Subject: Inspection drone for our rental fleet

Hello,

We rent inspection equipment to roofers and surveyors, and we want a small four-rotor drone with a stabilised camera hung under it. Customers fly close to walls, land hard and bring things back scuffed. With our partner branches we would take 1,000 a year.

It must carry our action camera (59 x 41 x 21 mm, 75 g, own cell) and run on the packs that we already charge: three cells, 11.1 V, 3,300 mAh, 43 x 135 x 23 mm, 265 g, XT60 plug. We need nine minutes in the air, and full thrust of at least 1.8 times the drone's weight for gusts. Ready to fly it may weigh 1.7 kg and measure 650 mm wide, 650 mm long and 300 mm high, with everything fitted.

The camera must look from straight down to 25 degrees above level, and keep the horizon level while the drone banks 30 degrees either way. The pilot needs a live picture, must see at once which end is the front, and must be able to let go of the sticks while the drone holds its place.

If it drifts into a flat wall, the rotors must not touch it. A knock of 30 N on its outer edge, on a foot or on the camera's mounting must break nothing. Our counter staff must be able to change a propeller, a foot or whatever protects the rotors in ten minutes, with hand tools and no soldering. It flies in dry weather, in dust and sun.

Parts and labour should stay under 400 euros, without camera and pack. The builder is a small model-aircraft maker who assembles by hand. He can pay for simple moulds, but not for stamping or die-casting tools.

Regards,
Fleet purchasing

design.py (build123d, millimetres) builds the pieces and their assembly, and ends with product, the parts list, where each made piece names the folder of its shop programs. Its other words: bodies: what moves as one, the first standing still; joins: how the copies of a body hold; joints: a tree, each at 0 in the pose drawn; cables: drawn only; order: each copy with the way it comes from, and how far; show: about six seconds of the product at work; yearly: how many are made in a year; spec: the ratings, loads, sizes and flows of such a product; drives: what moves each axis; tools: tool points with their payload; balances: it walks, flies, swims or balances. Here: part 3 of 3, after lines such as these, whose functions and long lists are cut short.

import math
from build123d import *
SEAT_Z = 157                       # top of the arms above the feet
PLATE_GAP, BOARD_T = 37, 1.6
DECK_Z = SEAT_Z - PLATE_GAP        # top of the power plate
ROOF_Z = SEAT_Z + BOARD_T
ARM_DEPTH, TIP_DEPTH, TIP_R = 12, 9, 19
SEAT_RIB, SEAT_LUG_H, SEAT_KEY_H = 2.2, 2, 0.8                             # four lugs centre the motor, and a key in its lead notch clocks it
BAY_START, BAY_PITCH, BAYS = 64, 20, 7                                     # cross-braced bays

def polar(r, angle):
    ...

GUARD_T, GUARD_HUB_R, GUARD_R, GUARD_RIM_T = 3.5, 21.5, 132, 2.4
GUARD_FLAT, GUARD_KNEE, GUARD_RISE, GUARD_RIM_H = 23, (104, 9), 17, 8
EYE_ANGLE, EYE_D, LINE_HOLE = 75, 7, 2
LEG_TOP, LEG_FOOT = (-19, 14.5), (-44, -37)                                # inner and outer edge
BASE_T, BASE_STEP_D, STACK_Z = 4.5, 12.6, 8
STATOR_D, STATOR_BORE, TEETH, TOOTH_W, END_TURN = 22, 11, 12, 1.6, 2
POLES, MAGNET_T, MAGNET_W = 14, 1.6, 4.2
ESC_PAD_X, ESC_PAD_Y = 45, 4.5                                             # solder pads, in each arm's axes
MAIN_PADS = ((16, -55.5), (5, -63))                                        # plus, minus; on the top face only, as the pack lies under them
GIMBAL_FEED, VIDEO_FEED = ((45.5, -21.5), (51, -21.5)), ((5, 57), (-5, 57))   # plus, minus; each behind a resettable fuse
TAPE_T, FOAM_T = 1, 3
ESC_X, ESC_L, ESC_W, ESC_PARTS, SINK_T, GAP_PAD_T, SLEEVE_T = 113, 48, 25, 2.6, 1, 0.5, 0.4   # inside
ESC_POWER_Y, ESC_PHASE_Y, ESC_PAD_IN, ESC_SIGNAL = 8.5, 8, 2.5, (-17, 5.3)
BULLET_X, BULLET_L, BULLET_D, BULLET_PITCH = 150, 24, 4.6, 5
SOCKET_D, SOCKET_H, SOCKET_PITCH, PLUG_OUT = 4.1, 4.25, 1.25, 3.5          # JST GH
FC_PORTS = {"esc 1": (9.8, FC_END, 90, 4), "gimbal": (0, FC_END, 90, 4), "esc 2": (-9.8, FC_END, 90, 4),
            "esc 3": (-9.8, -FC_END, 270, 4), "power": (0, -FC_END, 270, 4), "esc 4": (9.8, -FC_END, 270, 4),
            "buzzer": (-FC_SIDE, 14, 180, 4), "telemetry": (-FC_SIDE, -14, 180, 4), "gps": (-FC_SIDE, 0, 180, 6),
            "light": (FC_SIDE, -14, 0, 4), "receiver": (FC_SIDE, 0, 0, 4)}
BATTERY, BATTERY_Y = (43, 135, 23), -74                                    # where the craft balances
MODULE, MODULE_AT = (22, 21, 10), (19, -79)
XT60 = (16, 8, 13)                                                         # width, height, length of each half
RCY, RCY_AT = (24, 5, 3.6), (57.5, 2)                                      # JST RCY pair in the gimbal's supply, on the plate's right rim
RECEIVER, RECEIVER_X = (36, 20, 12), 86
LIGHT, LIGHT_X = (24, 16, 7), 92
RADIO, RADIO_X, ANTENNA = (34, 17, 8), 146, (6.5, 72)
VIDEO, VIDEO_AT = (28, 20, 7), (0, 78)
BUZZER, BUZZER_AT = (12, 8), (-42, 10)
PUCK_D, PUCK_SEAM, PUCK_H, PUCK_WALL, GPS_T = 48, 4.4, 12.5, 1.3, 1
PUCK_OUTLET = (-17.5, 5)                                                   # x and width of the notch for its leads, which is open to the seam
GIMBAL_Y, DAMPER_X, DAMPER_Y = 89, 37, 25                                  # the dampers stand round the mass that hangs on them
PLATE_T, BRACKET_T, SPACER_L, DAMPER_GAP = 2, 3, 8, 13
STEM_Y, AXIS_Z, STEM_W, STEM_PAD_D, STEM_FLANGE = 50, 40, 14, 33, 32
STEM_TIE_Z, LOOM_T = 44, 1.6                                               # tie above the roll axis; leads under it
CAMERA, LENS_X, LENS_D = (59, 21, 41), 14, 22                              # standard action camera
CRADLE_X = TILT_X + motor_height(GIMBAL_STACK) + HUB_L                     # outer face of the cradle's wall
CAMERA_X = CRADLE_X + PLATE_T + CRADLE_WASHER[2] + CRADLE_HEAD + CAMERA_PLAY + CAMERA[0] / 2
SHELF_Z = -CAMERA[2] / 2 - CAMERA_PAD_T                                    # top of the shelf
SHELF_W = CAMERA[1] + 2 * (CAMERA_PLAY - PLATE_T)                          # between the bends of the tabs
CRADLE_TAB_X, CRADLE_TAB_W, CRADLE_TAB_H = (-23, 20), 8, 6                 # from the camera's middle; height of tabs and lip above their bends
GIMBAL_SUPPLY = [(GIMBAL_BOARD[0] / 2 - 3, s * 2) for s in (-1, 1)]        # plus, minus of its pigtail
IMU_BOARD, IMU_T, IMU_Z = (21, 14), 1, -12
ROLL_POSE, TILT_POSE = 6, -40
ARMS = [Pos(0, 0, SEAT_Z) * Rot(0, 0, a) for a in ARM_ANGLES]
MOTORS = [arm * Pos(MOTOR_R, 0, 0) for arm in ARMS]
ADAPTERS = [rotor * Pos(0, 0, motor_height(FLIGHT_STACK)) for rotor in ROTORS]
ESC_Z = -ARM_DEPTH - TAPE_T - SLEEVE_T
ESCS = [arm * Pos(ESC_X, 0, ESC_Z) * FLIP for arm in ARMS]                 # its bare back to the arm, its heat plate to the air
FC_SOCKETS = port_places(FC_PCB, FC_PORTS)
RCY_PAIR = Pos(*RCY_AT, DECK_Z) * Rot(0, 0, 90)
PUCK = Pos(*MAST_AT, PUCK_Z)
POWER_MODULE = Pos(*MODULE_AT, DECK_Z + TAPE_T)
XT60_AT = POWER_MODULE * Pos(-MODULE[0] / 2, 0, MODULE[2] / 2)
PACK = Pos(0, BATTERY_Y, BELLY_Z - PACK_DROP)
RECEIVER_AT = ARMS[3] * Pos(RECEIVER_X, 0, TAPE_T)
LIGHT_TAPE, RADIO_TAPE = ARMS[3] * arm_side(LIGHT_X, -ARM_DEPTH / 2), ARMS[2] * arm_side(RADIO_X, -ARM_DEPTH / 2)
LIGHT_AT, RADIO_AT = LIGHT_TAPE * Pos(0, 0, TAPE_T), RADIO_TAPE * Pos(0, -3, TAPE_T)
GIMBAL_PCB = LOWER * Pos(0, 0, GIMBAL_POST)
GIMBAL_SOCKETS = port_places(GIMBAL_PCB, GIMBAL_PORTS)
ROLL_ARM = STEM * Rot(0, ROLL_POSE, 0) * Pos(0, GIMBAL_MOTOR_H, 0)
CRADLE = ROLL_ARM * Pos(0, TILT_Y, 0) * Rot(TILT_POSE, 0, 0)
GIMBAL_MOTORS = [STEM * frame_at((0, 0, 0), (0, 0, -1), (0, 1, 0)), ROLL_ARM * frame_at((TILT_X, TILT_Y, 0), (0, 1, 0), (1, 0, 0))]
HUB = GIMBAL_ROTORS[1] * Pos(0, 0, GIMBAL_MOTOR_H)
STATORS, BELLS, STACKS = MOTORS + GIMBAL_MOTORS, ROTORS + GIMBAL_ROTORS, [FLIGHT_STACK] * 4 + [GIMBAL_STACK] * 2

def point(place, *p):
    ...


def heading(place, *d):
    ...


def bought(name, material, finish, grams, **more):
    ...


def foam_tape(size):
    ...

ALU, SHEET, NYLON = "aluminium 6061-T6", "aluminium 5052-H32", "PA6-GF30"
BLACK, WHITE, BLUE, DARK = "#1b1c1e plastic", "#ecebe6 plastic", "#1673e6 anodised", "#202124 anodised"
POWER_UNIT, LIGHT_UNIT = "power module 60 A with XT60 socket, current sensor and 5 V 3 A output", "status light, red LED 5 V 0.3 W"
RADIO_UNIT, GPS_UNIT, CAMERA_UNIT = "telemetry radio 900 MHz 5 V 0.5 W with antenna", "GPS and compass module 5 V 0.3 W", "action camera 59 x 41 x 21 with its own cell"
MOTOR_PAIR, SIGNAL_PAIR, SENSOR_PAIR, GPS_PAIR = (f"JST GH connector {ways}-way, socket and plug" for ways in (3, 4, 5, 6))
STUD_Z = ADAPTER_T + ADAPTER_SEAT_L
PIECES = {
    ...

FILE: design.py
    "Outer receiver tie": bought("cable tie 2.5 x 160", "PA6", WHITE, 0.4, flexible=True),
    "Module tie": bought("cable tie 3.6 x 100", "PA6", BLACK, 0.3, flexible=True),
    "Socket tie": bought("cable tie 3.6 x 100", "PA6", BLACK, 0.3, flexible=True),
    "Supply plug tie": bought("cable tie 2.5 x 100", "PA6", BLACK, 0.1, flexible=True),
    "Gimbal supply plug": bought("JST RCY connector 2-way 3 A, mated pair", "PA6", "#b8352a plastic", 0.6),
    "USB socket": bought("USB micro-B socket, Molex 105017-0001", "stainless steel 304", "stainless steel", 0.3),
    "Barometer foam": bought("self-adhesive open-cell foam 7 x 7 x 6", "foam", "black rubber", 0.02),
    "Bullet plug": bought("bullet connector 3.5 mm 40 A, mated pair in its sleeve", "brass C360", BLACK, 1.2),
    "Speed controller tape": foam_tape("40 x 20 x 1"),
    "Module tape": foam_tape("20 x 16 x 1"),
    "Side tape": foam_tape("22 x 8 x 1"),
    "Sensor tape": foam_tape("14 x 10 x 1"),
    "Buzzer tape": foam_tape("disc 11 x 1"),
    "Puck tape": foam_tape("disc 21 x 1"),
    "Foam pad": foam_tape("14 x 14 x 3"),
    "Signal socket": bought(SIGNAL_PAIR, "PA6", WHITE, 0.15),
    "Signal plug": bought(SIGNAL_PAIR, "PA6", WHITE, 0.1),
    "Motor socket": bought(MOTOR_PAIR, "PA6", WHITE, 0.12),
    "Motor plug": bought(MOTOR_PAIR, "PA6", WHITE, 0.08),
    "Sensor socket": bought(SENSOR_PAIR, "PA6", WHITE, 0.18),
    "Sensor plug": bought(SENSOR_PAIR, "PA6", WHITE, 0.12),
    "GPS socket": bought(GPS_PAIR, "PA6", WHITE, 0.2),
    "GPS plug": bought(GPS_PAIR, "PA6", WHITE, 0.15),
    "Power module": bought(POWER_UNIT, "PVC", "#3a3c40 plastic", 14),
    "Battery socket": bought(POWER_UNIT, "PA6", "#d9c37a plastic", 3.5),
    "Battery plug": bought("XT60 plug 60 A", "PA6", "#d9c37a plastic", 3.5),
    # A flight pack has no cut-out or fuse, and is charged off the aircraft through a balance lead; that lead is left off
    "Battery": bought("lithium-polymer pack 3S 11.1 V 3300 mAh 30C", "PVC", "#26282a plastic", 265),
    "Battery pad": bought("self-adhesive non-slip pad 100 x 40 x 2", "foam", "black rubber", 3),
    "Battery strap": bought("hook-and-loop strap 16 x 200", "fabric", "black fabric", 3),
    "Video transmitter": bought("video transmitter 5.8 GHz 12 V 2 W with chip antenna", ALU, DARK, 9),
    "Radio receiver": bought("six-channel receiver 2.4 GHz 5 V 0.2 W", "ABS", "#3a3c40 plastic", 10),
    "Status light": bought(LIGHT_UNIT, "ABS", BLACK, 4),
    "Status lens": bought(LIGHT_UNIT, "PC", "#ff2a14 plastic", 0.2),
    "Telemetry radio": bought(RADIO_UNIT, "ABS", BLACK, 7),
    "Antenna": bought(RADIO_UNIT, "ABS", BLACK, 5),
    "Buzzer": bought("piezo buzzer 5 V 12 mm", "ABS", BLACK, 1.5),
    "Mast rod": bought("pultruded carbon rod 4 x 72", "carbon fibre", "#2b2b2e plastic", 1.5),
    "GPS board": bought(GPS_UNIT, "FR4", "green plastic", 6),
    "GPS patch antenna": bought(GPS_UNIT, "ceramic", "#c9b79a plastic", 7),
    "Camera": bought(CAMERA_UNIT, "ABS", "#232428 plastic", 73),
    "Camera lens": bought(CAMERA_UNIT, "glass", "#10182c plastic", 2),
    "Camera pad": bought("self-adhesive non-slip pad 54 x 16 x 1", "silicone", "black rubber", 1),
    "Camera strap": bought("hook-and-loop strap 20 x 200", "fabric", "black fabric", 3),
}


def copies(name, k=0, count=1):
    """The k-th lot of count copies of a piece."""
    return [f"{name}-{k * count + i + 1}" for i in range(count)]


def put(names, way=(0, 0, 1), travel=20, place=Location()):
    return {"put": [names] if isinstance(names, str) else names, "from": heading(place, *way), "travel": travel}


def first(names):
    return {"put": [names] if isinstance(names, str) else names}


def laid(names, how):
    return {"put": [names] if isinstance(names, str) else names, "in_place": how}


def group(name, *steps):
    return {"group": name, "steps": list(steps)}


UP, DOWN = (0, 0, 1), (0, 0, -1)
ARM_NAMES = ["Front arm-1", "Front arm-2", "Rear arm-1", "Rear arm-2"]
PROP_NAMES = ["Propeller CCW-1", "Propeller CW-1", "Propeller CCW-2", "Propeller CW-2"]
ADAPTER_NAMES = ["Propeller adapter-1", "Propeller adapter CW-1", "Propeller adapter-2", "Propeller adapter CW-2"]
ROTOR_NAMES = ["rotor front right", "rotor front left", "rotor rear left", "rotor rear right"]


def motor(k):
    """The copies in motor k: four rotors, then roll and tilt."""
    kind, n = ("Motor", k) if k < 4 else ("Gimbal", k - 4)
    parts = {part: f"{kind} {part}-{n + 1}" for part in ("stator", "winding", "shaft", "bell", "rotor ring")}
    return {**parts, "base": f"{'Motor' if k < 4 else 'Gimbal motor'} base-{n + 1}", "magnets": copies(f"{kind} magnet", n, POLES),
            "outer": copies("Bearing outer ring", k, 2), "inner": copies("Bearing inner ring", k, 2), "washer": f"Shaft washer-{k + 1}", "clip": f"Circlip-{k + 1}"}


def fixed_half(k):
    m = motor(k)
    return [m["base"], m["stator"], m["winding"], *m["outer"]]


def turning_half(k):
    m = motor(k)
    return [m["bell"], m["shaft"], m["rotor ring"], *m["magnets"], *m["inner"], m["washer"], m["clip"]]


def motor_joins(k):
    # The inner rings slip on the shaft, and their balls hold them between its collar and circlip. Each finished bell is balanced with putty in its ring
    m = motor(k)
    return [[m["stator"], m["base"], "glue"], [m["shaft"], m["bell"], "press"], [m["rotor ring"], m["bell"], "press"], [m["rotor ring"], m["bell"], "glue"],
            *[[magnet, m["rotor ring"], "glue"] for magnet in m["magnets"]],
            *[[ring, m["base"], "press"] for ring in m["outer"]]]


def motor_steps(k):
    m, at = motor(k), BELLS[k]
    return [group(f"bell {k + 1}", first(m["bell"]), put(m["shaft"], DOWN, 12, at), put(m["rotor ring"], DOWN, 35, at), put(m["magnets"], DOWN, 30, at)),
            group(f"motor {k + 1}", first(m["base"]), put([m["outer"][0], m["inner"][0]], DOWN, 8, at), put([m["outer"][1], m["inner"][1]], UP, 8, at),
                  put([m["stator"], m["winding"]], UP, 18, at), put(f"@bell {k + 1}", UP, 30, at), put(m["washer"], DOWN, 5, at), put(m["clip"], (-1, 0, 0), 20, at))]


def transistors(k):
    return copies("High-side transistor", k, 3) + copies("Low-side transistor", k, 3)


def arm_joins(k):
    arm, n = ARM_NAMES[k], k + 1
    return [*[[insert, arm, "press"] for insert in copies("Top insert", k, 4) + copies("Post insert", k, 2)],
            *[[part, f"Speed controller board-{n}", "solder"] for part in (*transistors(k), f"Supply capacitor-{n}")],
            *[[f"Thermal pad-{n}", fet, "glue"] for fet in transistors(k)], [f"Heat plate-{n}", f"Thermal pad-{n}", "glue"],
            [f"Shrink sleeve-{n}", f"Speed controller board-{n}", "crimp"],
            [f"Speed controller tape-{n}", f"Shrink sleeve-{n}", "glue"], [f"Speed controller tape-{n}", arm, "glue"],
            [f"Inner cable tie-{n}", arm, "tie"], [f"Inner cable tie-{n}", f"Shrink sleeve-{n}", "tie"], [f"Outer cable tie-{n}", arm, "tie"],
            *[[f"Outer cable tie-{n}", bullet, "tie"] for bullet in copies("Bullet plug", k, 3)[::2]]]


def arm_steps(k):
    n = k + 1
    return [*motor_steps(k),
            group(f"speed controller {n}", first(f"Speed controller board-{n}"), put(transistors(k), DOWN, 5), put(f"Supply capacitor-{n}", DOWN, 8),
                  put(f"Thermal pad-{n}", DOWN, 5), put(f"Heat plate-{n}", DOWN, 5),
                  put(f"Shrink sleeve-{n}", (1, 0, 0), 55, ARMS[k]), put(f"Speed controller tape-{n}", UP, 5)),
            group(f"arm {n}", first(ARM_NAMES[k]), put(copies("Top insert", k, 4), UP, 8), put(copies("Post insert", k, 2), DOWN, 8),
                  put(f"@motor {n}", UP, 10), put(f"Guard-{n}", DOWN, 30), put(f"Leg-{n}", DOWN, 10), put(copies("Motor screw", k, 4), DOWN, 20),
                  put(ADAPTER_NAMES[k], UP, 10), put(copies("Adapter screw", k, 4), UP, 15),
                  put(f"@speed controller {n}", DOWN, 15), laid(f"Inner cable tie-{n}", "tied"), put(copies("Bullet plug", k, 3), DOWN, 10), laid(f"Outer cable tie-{n}", "tied"))]


FC_SMALL = len(FC_PORTS) - 1


def connectors(kind, start, end):
    return [put([f"{kind} socket-{n + 1}", f"{kind} plug-{n + 1}"], UP, 8) for n in range(start, end)]


SOLDERED = {"Flight controller board-1": [*copies("Signal socket", 0, FC_SMALL), "GPS socket-1", "USB socket-1"],
            "Gimbal controller board-1": [f"Signal socket-{FC_SMALL + 1}", *copies("Motor socket", 0, 2), "Sensor socket-1", "USB socket-2"]}
TIED = {"Inner receiver tie-1": ("Radio receiver-1", "Status light-1", "Rear arm-2"), "Outer receiver tie-1": ("Radio receiver-1", "Status light-1", "Rear arm-2"),
        "Module tie-1": ("Power module-1", "Power plate-1"), "Socket tie-1": ("Battery socket-1", "Power plate-1"), "Supply plug tie-1": ("Gimbal supply plug-1", "Power plate-1")}
TAPED = [("Module tape-1", "Power plate-1", "Power module-1"), ("Module tape-2", "Power plate-1", "Video transmitter-1"), ("Module tape-3", "Rear arm-2", "Radio receiver-1"),
         ("Side tape-1", "Rear arm-2", "Status light-1"), ("Side tape-2", "Rear arm-1", "Telemetry radio-1"), ("Buzzer tape-1", "Top plate-1", "Buzzer-1"),
         ("Puck tape-1", "Mast head-1", "Puck base-1"), ("Sensor tape-1", "Camera cradle-1", "Gimbal sensor board-1"),
         *[(pad, "Power plate-1", "Controller tray-1") for pad in copies("Foam pad", 0, 4)]]

# Every machine screw goes in with thread locker, which is not listed as a join
JOINS = [*[join for k in range(6) for join in motor_joins(k)], *[join for k in range(4) for join in arm_joins(k)],
         *[[tape, side, "glue"] for tape, *sides in TAPED for side in sides],
         *[[socket, board, "solder"] for board, sockets in SOLDERED.items() for socket in sockets], *[[tie, held, "tie"] for tie, bundle in TIED.items() for held in bundle],
         ["Battery plug-1", "Battery socket-1", "press"], ["Battery pad-1", "Power plate-1", "glue"], ["Barometer foam-1", "Controller lid-1", "glue"],
         *[[strap, "Battery-1", "tie"] for strap in copies("Battery strap", 0, 2)],
         ["Gimbal cable tie-1", "Gimbal stem-1", "tie"], ["Camera lens-1", "Camera-1", "glue"], ["Camera strap-1", "Camera-1", "tie"], ["Camera strap-1", "Camera cradle-1", "tie"],
         ["Mast rod-1", "Mast foot-1", "glue"], ["Mast rod-1", "Mast head-1", "glue"], ["Mast dowel-1", "Mast foot-1", "press"], ["Mast dowel-2", "Mast head-1", "press"],
         ["Camera pad-1", "Camera cradle-1", "glue"], *[[f"Anti-drop pin-{n}", f"{part}-{n}", "press"] for n in (1, 2, 3, 4) for part in ("Damper", "Pin washer")],
         *[[damper, plate, "snap"] for damper in copies("Damper", 0, 4) for plate in ("Upper damper plate-1", "Lower damper plate-1")],
         *[[post, "Lower damper plate-1", "press"] for post in copies("Board standoff", 0, 4)], *[[nut, "Gimbal stem-1", "press"] for nut in copies("Clinch nut", 0, 2)]]

ORDER = [
    *[step for k in range(4) for step in arm_steps(k)], *motor_steps(4), *motor_steps(5),
    group("flight board", first("Flight controller board-1"), *connectors("Signal", 0, FC_SMALL), *connectors("GPS", 0, 1), put("USB socket-1", UP, 8)),
    group("lid", first("Controller lid-1"), put("Barometer foam-1", DOWN, 10)),
    group("flight controller", first("Controller tray-1"), put("@flight board", UP, 10), put("@lid", UP, 10), put(copies("Case screw", 0, 4), DOWN, 15),
          put(copies("Foam pad", 0, 4), DOWN, 5)),
    group("puck", first("Puck base-1"), put(["GPS board-1", "GPS patch antenna-1"], UP, 10), put("Puck cap-1", UP, 10), put(copies("Puck screw", 0, 3), DOWN, 10), put("Puck tape-1", DOWN, 5)),
    group("mast foot", first("Mast foot-1"), put("Mast dowel-1", DOWN, 8)), group("mast head", first("Mast head-1"), put("Mast dowel-2", UP, 8)),
    group("top deck", first("Top plate-1"), put("@mast foot"), put("Mast screw-1", DOWN, 12), put("Buzzer tape-1", UP, 5), put("Buzzer-1", UP, 10)),
    group("gimbal board", first("Gimbal controller board-1"), *connectors("Signal", FC_SMALL, FC_SMALL + 1), *connectors("Motor", 0, 2), *connectors("Sensor", 0, 1),
          put("USB socket-2", UP, 8)),
    group("tilt unit", first("@motor 6"), put("Tilt hub-1", UP, 10, HUB), put(copies("Bell screw", 1, 4), UP, 20, HUB)),
    group("stem", first("Gimbal stem-1"), put(copies("Clinch nut", 0, 2), DOWN, 5), put("@motor 5", (0, 1, 0), 30), put(copies("Gimbal motor screw", 0, 4), (0, -1, 0), 10),
          put("Roll arm-1", (0, 1, 0), 10), put(copies("Bell screw", 0, 4), (0, 1, 0), 10), put("@tilt unit", UP, 10, HUB), put(copies("Gimbal motor screw", 1, 4), DOWN, 10, HUB),
          put("Camera cradle-1", UP, 20, HUB), put("Cradle washer-1", UP, 5, HUB), put("Cradle screw-1", UP, 12, HUB),
          put("Sensor tape-1", DOWN, 15, CRADLE), put("Gimbal sensor board-1", DOWN, 20, CRADLE), put("Camera pad-1", UP, 10, CRADLE)),
    group("upper mount", first("Upper damper plate-1"), put(copies("Gimbal spacer", 0, 4), UP, 10), put(copies("Lower spacer screw", 0, 4), DOWN, 8)),
    group("gimbal", first("Lower damper plate-1"), put(copies("Board standoff", 0, 4), DOWN, 8), put("@stem", DOWN, 10), put(copies("Stem screw", 0, 2), UP, 12),
          put("@gimbal board", UP, 10), put(copies("Board screw", 0, 4), UP, 8), put(copies("Damper", 0, 4), UP, 10), put("@upper mount", UP, 10),
          put(copies("Anti-drop pin", 0, 4), DOWN, 26), put(copies("Pin washer", 0, 4), UP, 5)),
    first("Power plate-1"),
    laid(copies("Battery strap", 0, 2), "threaded"), put("@flight controller"),
    *[step for k in range(4) for step in (put(f"@arm {k + 1}", UP, 30), put(copies("Post screw", k, 2), DOWN, 10))],
    put(copies("Module tape", 0, 3), UP, 5), put(["Power module-1", "Battery socket-1"]), laid("Module tie-1", "tied"), laid("Socket tie-1", "tied"), put("Battery pad-1", DOWN, 5),
    put("Gimbal supply plug-1", UP, 10), laid("Supply plug tie-1", "tied"),
    put("@gimbal", DOWN, 20), put(copies("Upper spacer screw", 0, 4), UP, 10), put("Video transmitter-1"),
    put("@top deck"), put(copies("Top screw", 0, 16), UP, 10), put("Mast rod-1", UP, 15), put("@mast head", UP, 15), put("@puck"), put("Radio receiver-1"),
    put("Side tape-1", UP, 5, LIGHT_TAPE), put(["Status light-1", "Status lens-1"], UP, 10, LIGHT_TAPE), laid(["Inner receiver tie-1", "Outer receiver tie-1"], "tied"),
    put("Side tape-2", UP, 5, RADIO_TAPE), put(["Telemetry radio-1", "Antenna-1"], UP, 10, RADIO_TAPE),
    {"put": ["Camera-1", "Camera lens-1"], "path": [[round(length * v, 3) for v in heading(CRADLE, *way)] for way, length in ((UP, CRADLE_TAB_H + 2), ((0, 1, 0), 30))]},
    laid("Camera strap-1", "tied"), laid("Gimbal cable tie-1", "tied"),
    put("Battery-1", (0, -1, 0), 140), put("Battery plug-1", (-1, 0, 0), 15),
    put(PROP_NAMES), put(copies("Lock washer", 0, 4), UP, 10), put(copies("Propeller nut", 0, 4), UP, 15),
]

# Supply rails
#   11.1 V  battery (3S, 3300 mAh, 99 A) > XT60 > power module (60 A) > power plate; 17 A in hover, 48 A at most, on 12 AWG.
#           Power plate > each speed controller (12 A for a minute, 18 AWG) > three phases (20 AWG, 3.5 mm bullets) > its motor.
#           Power plate > resettable fuse 2.6 A > RCY plug (3 A, 24 AWG) > gimbal controller (1.9 A) > three phases to each gimbal motor (0.93 A, 26 AWG).
#           Power plate > resettable fuse 0.5 A > video transmitter (0.2 A). The camera has its own cell and sends its video to the transmitter.
#   5 V     power module (3 A) > flight controller (0.5 A) > GPS and compass, receiver, telemetry radio, status light, buzzer.
#           Each speed controller and the gimbal controller make their own 5 V; the gimbal's feeds the sensor on the cradle.
#   3.3 V   made on the flight controller and on the sensor board, for their chips.
# Signals: flight controller > each speed controller and the gimbal controller. There are no brakes or encoders.
#          A signal lead is drawn as one sleeve round its 28 AWG cores
# Service: flight controller and gimbal controller each have a USB socket that a plug reaches from the side of the aircraft.
# Stop: the pilot disarms by radio; pulling the XT60 plug cuts every drive. The flight controller reads the pack's volts and amps, and lands before it is flat.
WORLD = Location()
RED, INK, ORANGE, AZURE = "#b8352a plastic", "black rubber", "#c9772e plastic", "#2f7fb5 plastic"
X, Y, Z, NX, NY, NZ = (1, 0, 0), (0, 1, 0), (0, 0, 1), (-1, 0, 0), (0, -1, 0), (0, 0, -1)


def via(place, p, way=None, body="frame"):
    return [body, point(place, *p), *([heading(place, *way)] if way else [])]


def cable(d, finish, *through):
    return {"d": d, "finish": finish, "through": list(through)}


def from_port(port, across=0):
    return via(port, (PLUG_OUT, across, 2), X)


def to_port(port, across=0):
    return via(port, (PLUG_OUT, across, 2), NX)


def into_motor(at, across, d, body="frame", floor=0):
    """Through the notch in the base and up to the winding."""
    return [via(at, (-15, across, floor + d / 2 + 0.3), X, body), via(at, (-9, across, STACK_Z - END_TURN), (0.35, 0, 1), body)]


def arm_cables(k):
    arm, pad_z, near, far = ARMS[k], ESC_Z - BOARD_T, ESC_X - ESC_L / 2, ESC_X + ESC_L / 2
    bullet_z, rise_x, leads = -ARM_DEPTH - BULLET_D / 2, BAY_START + BAYS * BAY_PITCH - 4.6, []
    for side, colour in ((1, RED), (-1, INK)):
        leads.append(cable(2.3, colour, via(arm, (ESC_PAD_X, side * ESC_PAD_Y, 1.2 - PLATE_GAP), X), via(arm, (66, side * 5.5, -27), (1, 0, 0.7)),
                           via(arm, (near - 4, side * ESC_POWER_Y, pad_z - 1.2), X), via(arm, (near + ESC_PAD_IN, side * ESC_POWER_Y, pad_z - 1.2), X)))
    for n, colour in zip((-1, 0, 1), (RED, AZURE, INK)):
        leads.append(cable(1.8, INK, via(arm, (far - ESC_PAD_IN, n * ESC_PHASE_Y, pad_z - 0.9), X), via(arm, (BULLET_X, n * BULLET_PITCH, bullet_z), X)))
        leads.append(cable(1.8, colour, via(arm, (BULLET_X + BULLET_L, n * BULLET_PITCH, bullet_z), X), via(arm, (183, n * 4.5, -22), (0.2, 0, -1)),
                           via(arm, (191.5, n * 3.5, -29), X), via(arm, (rise_x, n * 2.2, -20), Z), via(arm, (rise_x, n * 2, -4.5), Z), via(arm, (rise_x + 6.5, n * 2, 2.2), X),
                           *into_motor(MOTORS[k], n * 2, 1.8, floor=SEAT_KEY_H)))
    leads.append(cable(1.4, ORANGE, from_port(FC_SOCKETS[f"esc {k + 1}"]), via(arm, (51, (7, -7)[k % 2], -23), (1, (-0.9, 0.9)[k % 2], 0.1)), via(arm, (72, -ESC_SIGNAL[1], -17), (1, 0, 0.2)),
                       via(arm, (near - 2, -ESC_SIGNAL[1], pad_z - 0.7), X), via(ESCS[k], (*ESC_SIGNAL, BOARD_T + 0.7), X)))
    return leads


def guard_line(k):
    eye = lambda at, way: via(at, (*polar(GUARD_R - GUARD_RIM_T / 2, way * EYE_ANGLE), GUARD_RISE + 2.3 - TIP_DEPTH - GUARD_T))
    return cable(0.5, "#c8c8c4 plastic", eye(MOTORS[k], 1), eye(MOTORS[(k + 1) % 4], -1))


def w(p, way=None):
    return via(WORLD, p, way)


def under_tie(x):
    return w((x, STEM_Y - BRACKET_T - LOOM_T / 2, AXIS_Z + STEM_TIE_Z), NZ)


def on_roll(p, way=None):
    return via(ROLL_ARM, p, way, "roll link")


def on_cradle(p, way=None):
    return via(CRADLE, p, way, "cradle")


PLUG_END, PACK_END, MODULE_FRONT = (-2 * XT60[2]), (-BATTERY[1] / 2), MODULE[1] / 2
CABLES = [
    *[lead for k in range(4) for lead in arm_cables(k)], *[guard_line(k) for k in range(4)],
    # battery to its plug, and power module to the plate
    cable(4, RED, via(XT60_AT, (PLUG_END, -3.6, 0), NX), w((-38, -99, 139), (-0.5, -1, 0)), w((-40, -138, 122), (0, -1, -0.7)), w((-26, -156, 107), (1, 0, -0.5)), via(PACK, (-12, PACK_END, 9), Y)),
    cable(4, INK, via(XT60_AT, (PLUG_END, 3.6, 0), NX), w((-41, -93, 132), (-0.4, -1, 0)), w((-35, -137, 127), (0.1, -1, -0.3)), w((-20, -156, 117), (1, 0, -0.55)), via(PACK, (-7, PACK_END, 16), Y)),
    *[cable(4, colour, via(POWER_MODULE, (x, MODULE_FRONT, 3), (lean, 1, -0.2)), w((pad[0], pad[1] + 2, DECK_Z + 2), (lean, 1, -0.1)))
      for x, lean, pad, colour in zip((-2, -8), (0, -0.7), MAIN_PADS, (RED, INK))],
    cable(1.8, ORANGE, via(POWER_MODULE, (-5, MODULE_FRONT, 9), Y), w((7, -52, 132), (-0.7, 1, 0)), to_port(FC_SOCKETS["power"])),
    # down the mast
    cable(1.6, INK, via(PUCK, (PUCK_OUTLET[0], -1.2, PUCK_SEAM - GPS_T), NZ), via(PUCK, (PUCK_OUTLET[0], -1.2, -3), NZ), w((-63, -15, 200), NZ), w((-58, -8, 165), (0.1, 0.1, -1)),
          w((-57, -3, 150), NZ), w((-42, -1.5, 133), (1, 0, -0.2)), to_port(FC_SOCKETS["gps"], 1.5)),
    cable(1.6, INK, via(PUCK, (PUCK_OUTLET[0], 1.2, PUCK_SEAM - GPS_T), NZ), via(PUCK, (PUCK_OUTLET[0], 1.2, -3), NZ), w((-53, -12, 205), NZ), w((-56, -3, 168), (-0.05, 0.1, -1)),
          w((-57, 1, 150), NZ), w((-42, 1.5, 133), (1, 0, -0.2)), to_port(FC_SOCKETS["gps"], -1.5)),
    # receiver, light, radio and buzzer to the flight controller
    cable(1.6, RED, via(RECEIVER_AT, (-RECEIVER[0] / 2 + 5, -3, RECEIVER[2] - 5), Z), via(RECEIVER_AT, (-RECEIVER[0] / 2 + 5, -3, RECEIVER[2]), Z), w((37, -55, 179), NX),
          w((21, -60, 163), (-0.3, 0, -1)), w((18, -55, 144), (0, 0.8, -0.6)), w((31, -25, 141), (0.4, 1, 0)), w((37, -8, 135), (-0.2, 1, -0.3)), to_port(FC_SOCKETS["receiver"])),
    cable(1.4, ORANGE, via(LIGHT_AT, (-LIGHT[0] / 2, 4, LIGHT[2] / 2), NX), w((35, -64, 168), (-0.5, 0, 0.8)), w((24, -63, 169), (-0.7, 0, -0.7)), w((15, -60, 148), (-0.1, 0.2, -1)),
          w((20, -44, 138), (0.6, 1, 0)), w((35, -24, 134), (0.1, 1, -0.2)), to_port(FC_SOCKETS["light"])),
    cable(1.6, INK, via(RADIO_AT, (-RADIO[0] / 2, 0, RADIO[2] / 2), NX), via(ARMS[2], (80, -21, -13), (-1, -0.1, -0.2)), w((-44, -16, 134), (1, 0.3, -0.2)), to_port(FC_SOCKETS["telemetry"])),
    cable(1.2, RED, w((BUZZER_AT[0] + BUZZER[0] / 2, BUZZER_AT[1] - 2, ROOF_Z + 5), X), w((-30, 8, ROOF_Z - 1), NZ), w((-32, 12, 139), (-0.1, 0.2, -1)), to_port(FC_SOCKETS["buzzer"])),
    # gimbal and video transmitter
    *[cable(1.4, colour, w((*pad, DECK_Z + 0.7), (1, 0.6, 0.2)), via(RCY_PAIR, (-RCY[0] / 2, n, 1.5), X)) for pad, n, colour in zip(GIMBAL_FEED, (1.25, -1.25), (RED, INK))],
    *[cable(1.4, INK, via(RCY_PAIR, (RCY[0] / 2, n, 1.5), X), w((65 - n, 25, 120), (0.2, 1, -0.6)), w((53 - 0.6 * n, 61, 108), (-0.3, 1, -0.25)), w((40, GIMBAL_Y + pad[1] - 3, 103), (-1, 0.6, -0.1)),
            via(GIMBAL_PCB, (*pad, BOARD_T + 0.7), NX)) for pad, n in zip(GIMBAL_SUPPLY, (1.25, -1.25))],
    *[cable(1.2, colour, w((*pad, DECK_Z + 0.6), Y), w((pad[0], VIDEO_AT[1] - VIDEO[1] / 2, DECK_Z + 3), Y)) for pad, colour in zip(VIDEO_FEED, (RED, INK))],
    cable(1.4, INK, from_port(FC_SOCKETS["gimbal"]), w((0, 92, 131), Y), w((0, 121, 114), NZ), to_port(GIMBAL_SOCKETS["command"])),
    *[cable(0.9, colour, from_port(GIMBAL_SOCKETS["roll"], n), w((n, 53, 101), NY), w((n, 45, 94), NZ), under_tie(n), w((n, 52, 63), (0, 0.2, -1)), *into_motor(GIMBAL_MOTORS[0], -n, 0.9))
      for n, colour in zip((-1, 0, 1), (INK, RED, INK))],
    *[cable(0.9, colour, from_port(GIMBAL_SOCKETS["tilt"], n), w((n - 9, 53, 101), NY), w((n - 7, 45, 94), NZ), under_tie(n - 5), w((n - 5, 37, 73), (0, -0.8, -1)), w((n - 6, 30, 60), (-0.1, 0, -1)),
            w((n - 9, 38, 55), (-0.3, 1, 0.2)), w((-15, 50, 62 - n), (-0.7, 0.8, 0.1)), on_roll((-28, -8, 17 - n), (-0.3, 0.9, -0.6)),
            on_roll((-33, 6, 7 - n), (-0.6, 0.8, -0.6)), *into_motor(GIMBAL_MOTORS[1], -n, 0.9, "roll link")) for n, colour in zip((-1, 0, 1), (INK, RED, INK))],
    cable(1.4, INK, from_port(GIMBAL_SOCKETS["sensor"]), w((9, 53, 101), NY), w((7, 45, 94), NZ), under_tie(4.5), w((4, 37, 73), (0, -0.8, -1)), w((2, 30, 59), (-0.3, 0, -1)),
          w((-5, 38, 51), (-0.7, 1, 0.2)), w((-16, 47, 56), (-0.7, 1, 0.1)), on_roll((-23, -8, 14), (-0.1, 1, -0.5)),
          on_roll((-20, 8, 6), (0.3, 0.8, -0.8)), on_cradle((CRADLE_X - 4, -15.5, -10), (0.2, 0.6, -0.5)), on_cradle((CRADLE_X - TAPE_T - IMU_T - 0.7, -8.5, IMU_Z), Y)),
    cable(1.2, INK, w((0, VIDEO_AT[1] - VIDEO[1] / 2, DECK_Z + 6), NY), w((2, 50, 119), (0, -0.3, -1)), w((3, 42, 100), NZ), under_tie(2.6), w((1, 38, 74), (-0.1, -0.8, -1)), w((-2, 33, 63), (-0.3, 0.2, -1)), w((-12, 46, 64), (-0.6, 1, 0)),
          on_roll((-21, -8, 16), (-0.1, 1, -0.3)), on_roll((-19, 10, 13), Y), on_cradle((-14, -4, 17), (0.6, 0.6, 0)), on_cradle((CAMERA_X - CAMERA[0] / 2, 0, 15), X)),
]

KNOCK = 30
product = {
    "name": "Camera quadcopter 450",
    "yearly": 1000,
    "pieces": PIECES,
    "bodies": {
        "frame": ["Power plate-1"],
        **{name: [*turning_half(k), ADAPTER_NAMES[k], *copies("Adapter screw", k, 4), PROP_NAMES[k], f"Lock washer-{k + 1}", f"Propeller nut-{k + 1}"] for k, name in enumerate(ROTOR_NAMES)},
        "roll link": ["Roll arm-1", *turning_half(4), *copies("Bell screw", 0, 4), *fixed_half(5), *copies("Gimbal motor screw", 1, 4)],
        "cradle": ["Camera cradle-1", *turning_half(5), *copies("Bell screw", 1, 4), "Tilt hub-1", "Cradle washer-1", "Cradle screw-1", "Sensor tape-1",
                   "Gimbal sensor board-1", "Camera pad-1", "Camera-1", "Camera lens-1", "Camera strap-1"],
    },
    "joins": JOINS,
    "joints": [
        *[{"name": name, "type": "hinge", "on": "frame", "moves": name, "at": point(MOTORS[k], 0, 0, STACK_Z), "axis": [0, 0, 1]} for k, name in enumerate(ROTOR_NAMES)],
        {"name": "gimbal roll", "type": "hinge", "on": "frame", "moves": "roll link", "at": point(GIMBAL_MOTORS[0], 0, 0, STACK_Z), "axis": [0, 1, 0], "range": [-35 - ROLL_POSE, 35 - ROLL_POSE]},
        {"name": "gimbal tilt", "type": "hinge", "on": "roll link", "moves": "cradle", "at": point(GIMBAL_MOTORS[1], 0, 0, STACK_Z), "axis": heading(ROLL_ARM, 1, 0, 0),
         "range": [-90 - TILT_POSE, 30 - TILT_POSE]},
    ],
    "drives": [
        # 930 rpm/V gives 0.0103 N m/A: 0.12 N m at 12 A, and 10,300 rpm on 11.1 V. The propeller's wash cools the motor.
        # A propeller lifts 370 g at 6,000 rpm and 0.05 N m, and 760 g at 8,500 rpm and 0.1 N m.
        *[{"joint": name, "by": [motor(k)["stator"], motor(k)["rotor ring"]], "rated": 0.1, "peak": 0.12, "speed": 61800, "brake": False} for k, name in enumerate(ROTOR_NAMES)],
        *[{"joint": name, "by": [motor(k)["stator"], motor(k)["rotor ring"]], "rated": 0.04, "peak": 0.05, "speed": 200, "brake": False} for k, name in ((4, "gimbal roll"), (5, "gimbal tilt"))],
    ],
    "tools": [{"on": "Camera cradle-1", "at": point(CRADLE, CAMERA_X, 0, 0), "payload_kg": 0.075}],
    "balances": True,
    "cables": CABLES,
    "order": ORDER,
    "show": [
        {"move": {name: (-1) ** k * 900 * step for k, name in enumerate(ROTOR_NAMES)} | {"gimbal roll": roll, "gimbal tilt": tilt}, "seconds": 1.5, "steady": True}
        for step, (roll, tilt) in enumerate(((-ROLL_POSE, 65), (-ROLL_POSE, -48), (-32, 10), (0, 0)), 1)
    ],
    "spec": {"grams": 1500, "volts": 11.1, "watts": 190, "run_hours": 0.15,
             # full thrust on a propeller; a knock across a foot, on a guard's rim and on the camera
             "loads": [{"on": "Propeller adapter-1", "newtons": 8, "way": [0, 0, 1], "at": point(ADAPTERS[0], 0, 0, STUD_Z)},
                       {"on": "Leg-1", "newtons": KNOCK, "way": heading(MOTORS[0], *Y), "at": point(MOTORS[0], sum(LEG_FOOT) / 2, 0, 2 - SEAT_Z)},
                       {"on": "Guard-1", "newtons": KNOCK, "way": [0, 0, -1], "at": point(MOTORS[0], GUARD_R - 1, 0, GUARD_RISE + GUARD_RIM_H - GUARD_T - TIP_DEPTH)},
                       {"on": "Camera cradle-1", "newtons": KNOCK, "way": [0, -1, 0], "at": point(CRADLE, CAMERA_X, SHELF_W / 2, SHELF_Z - PLATE_T / 2)}]},
}
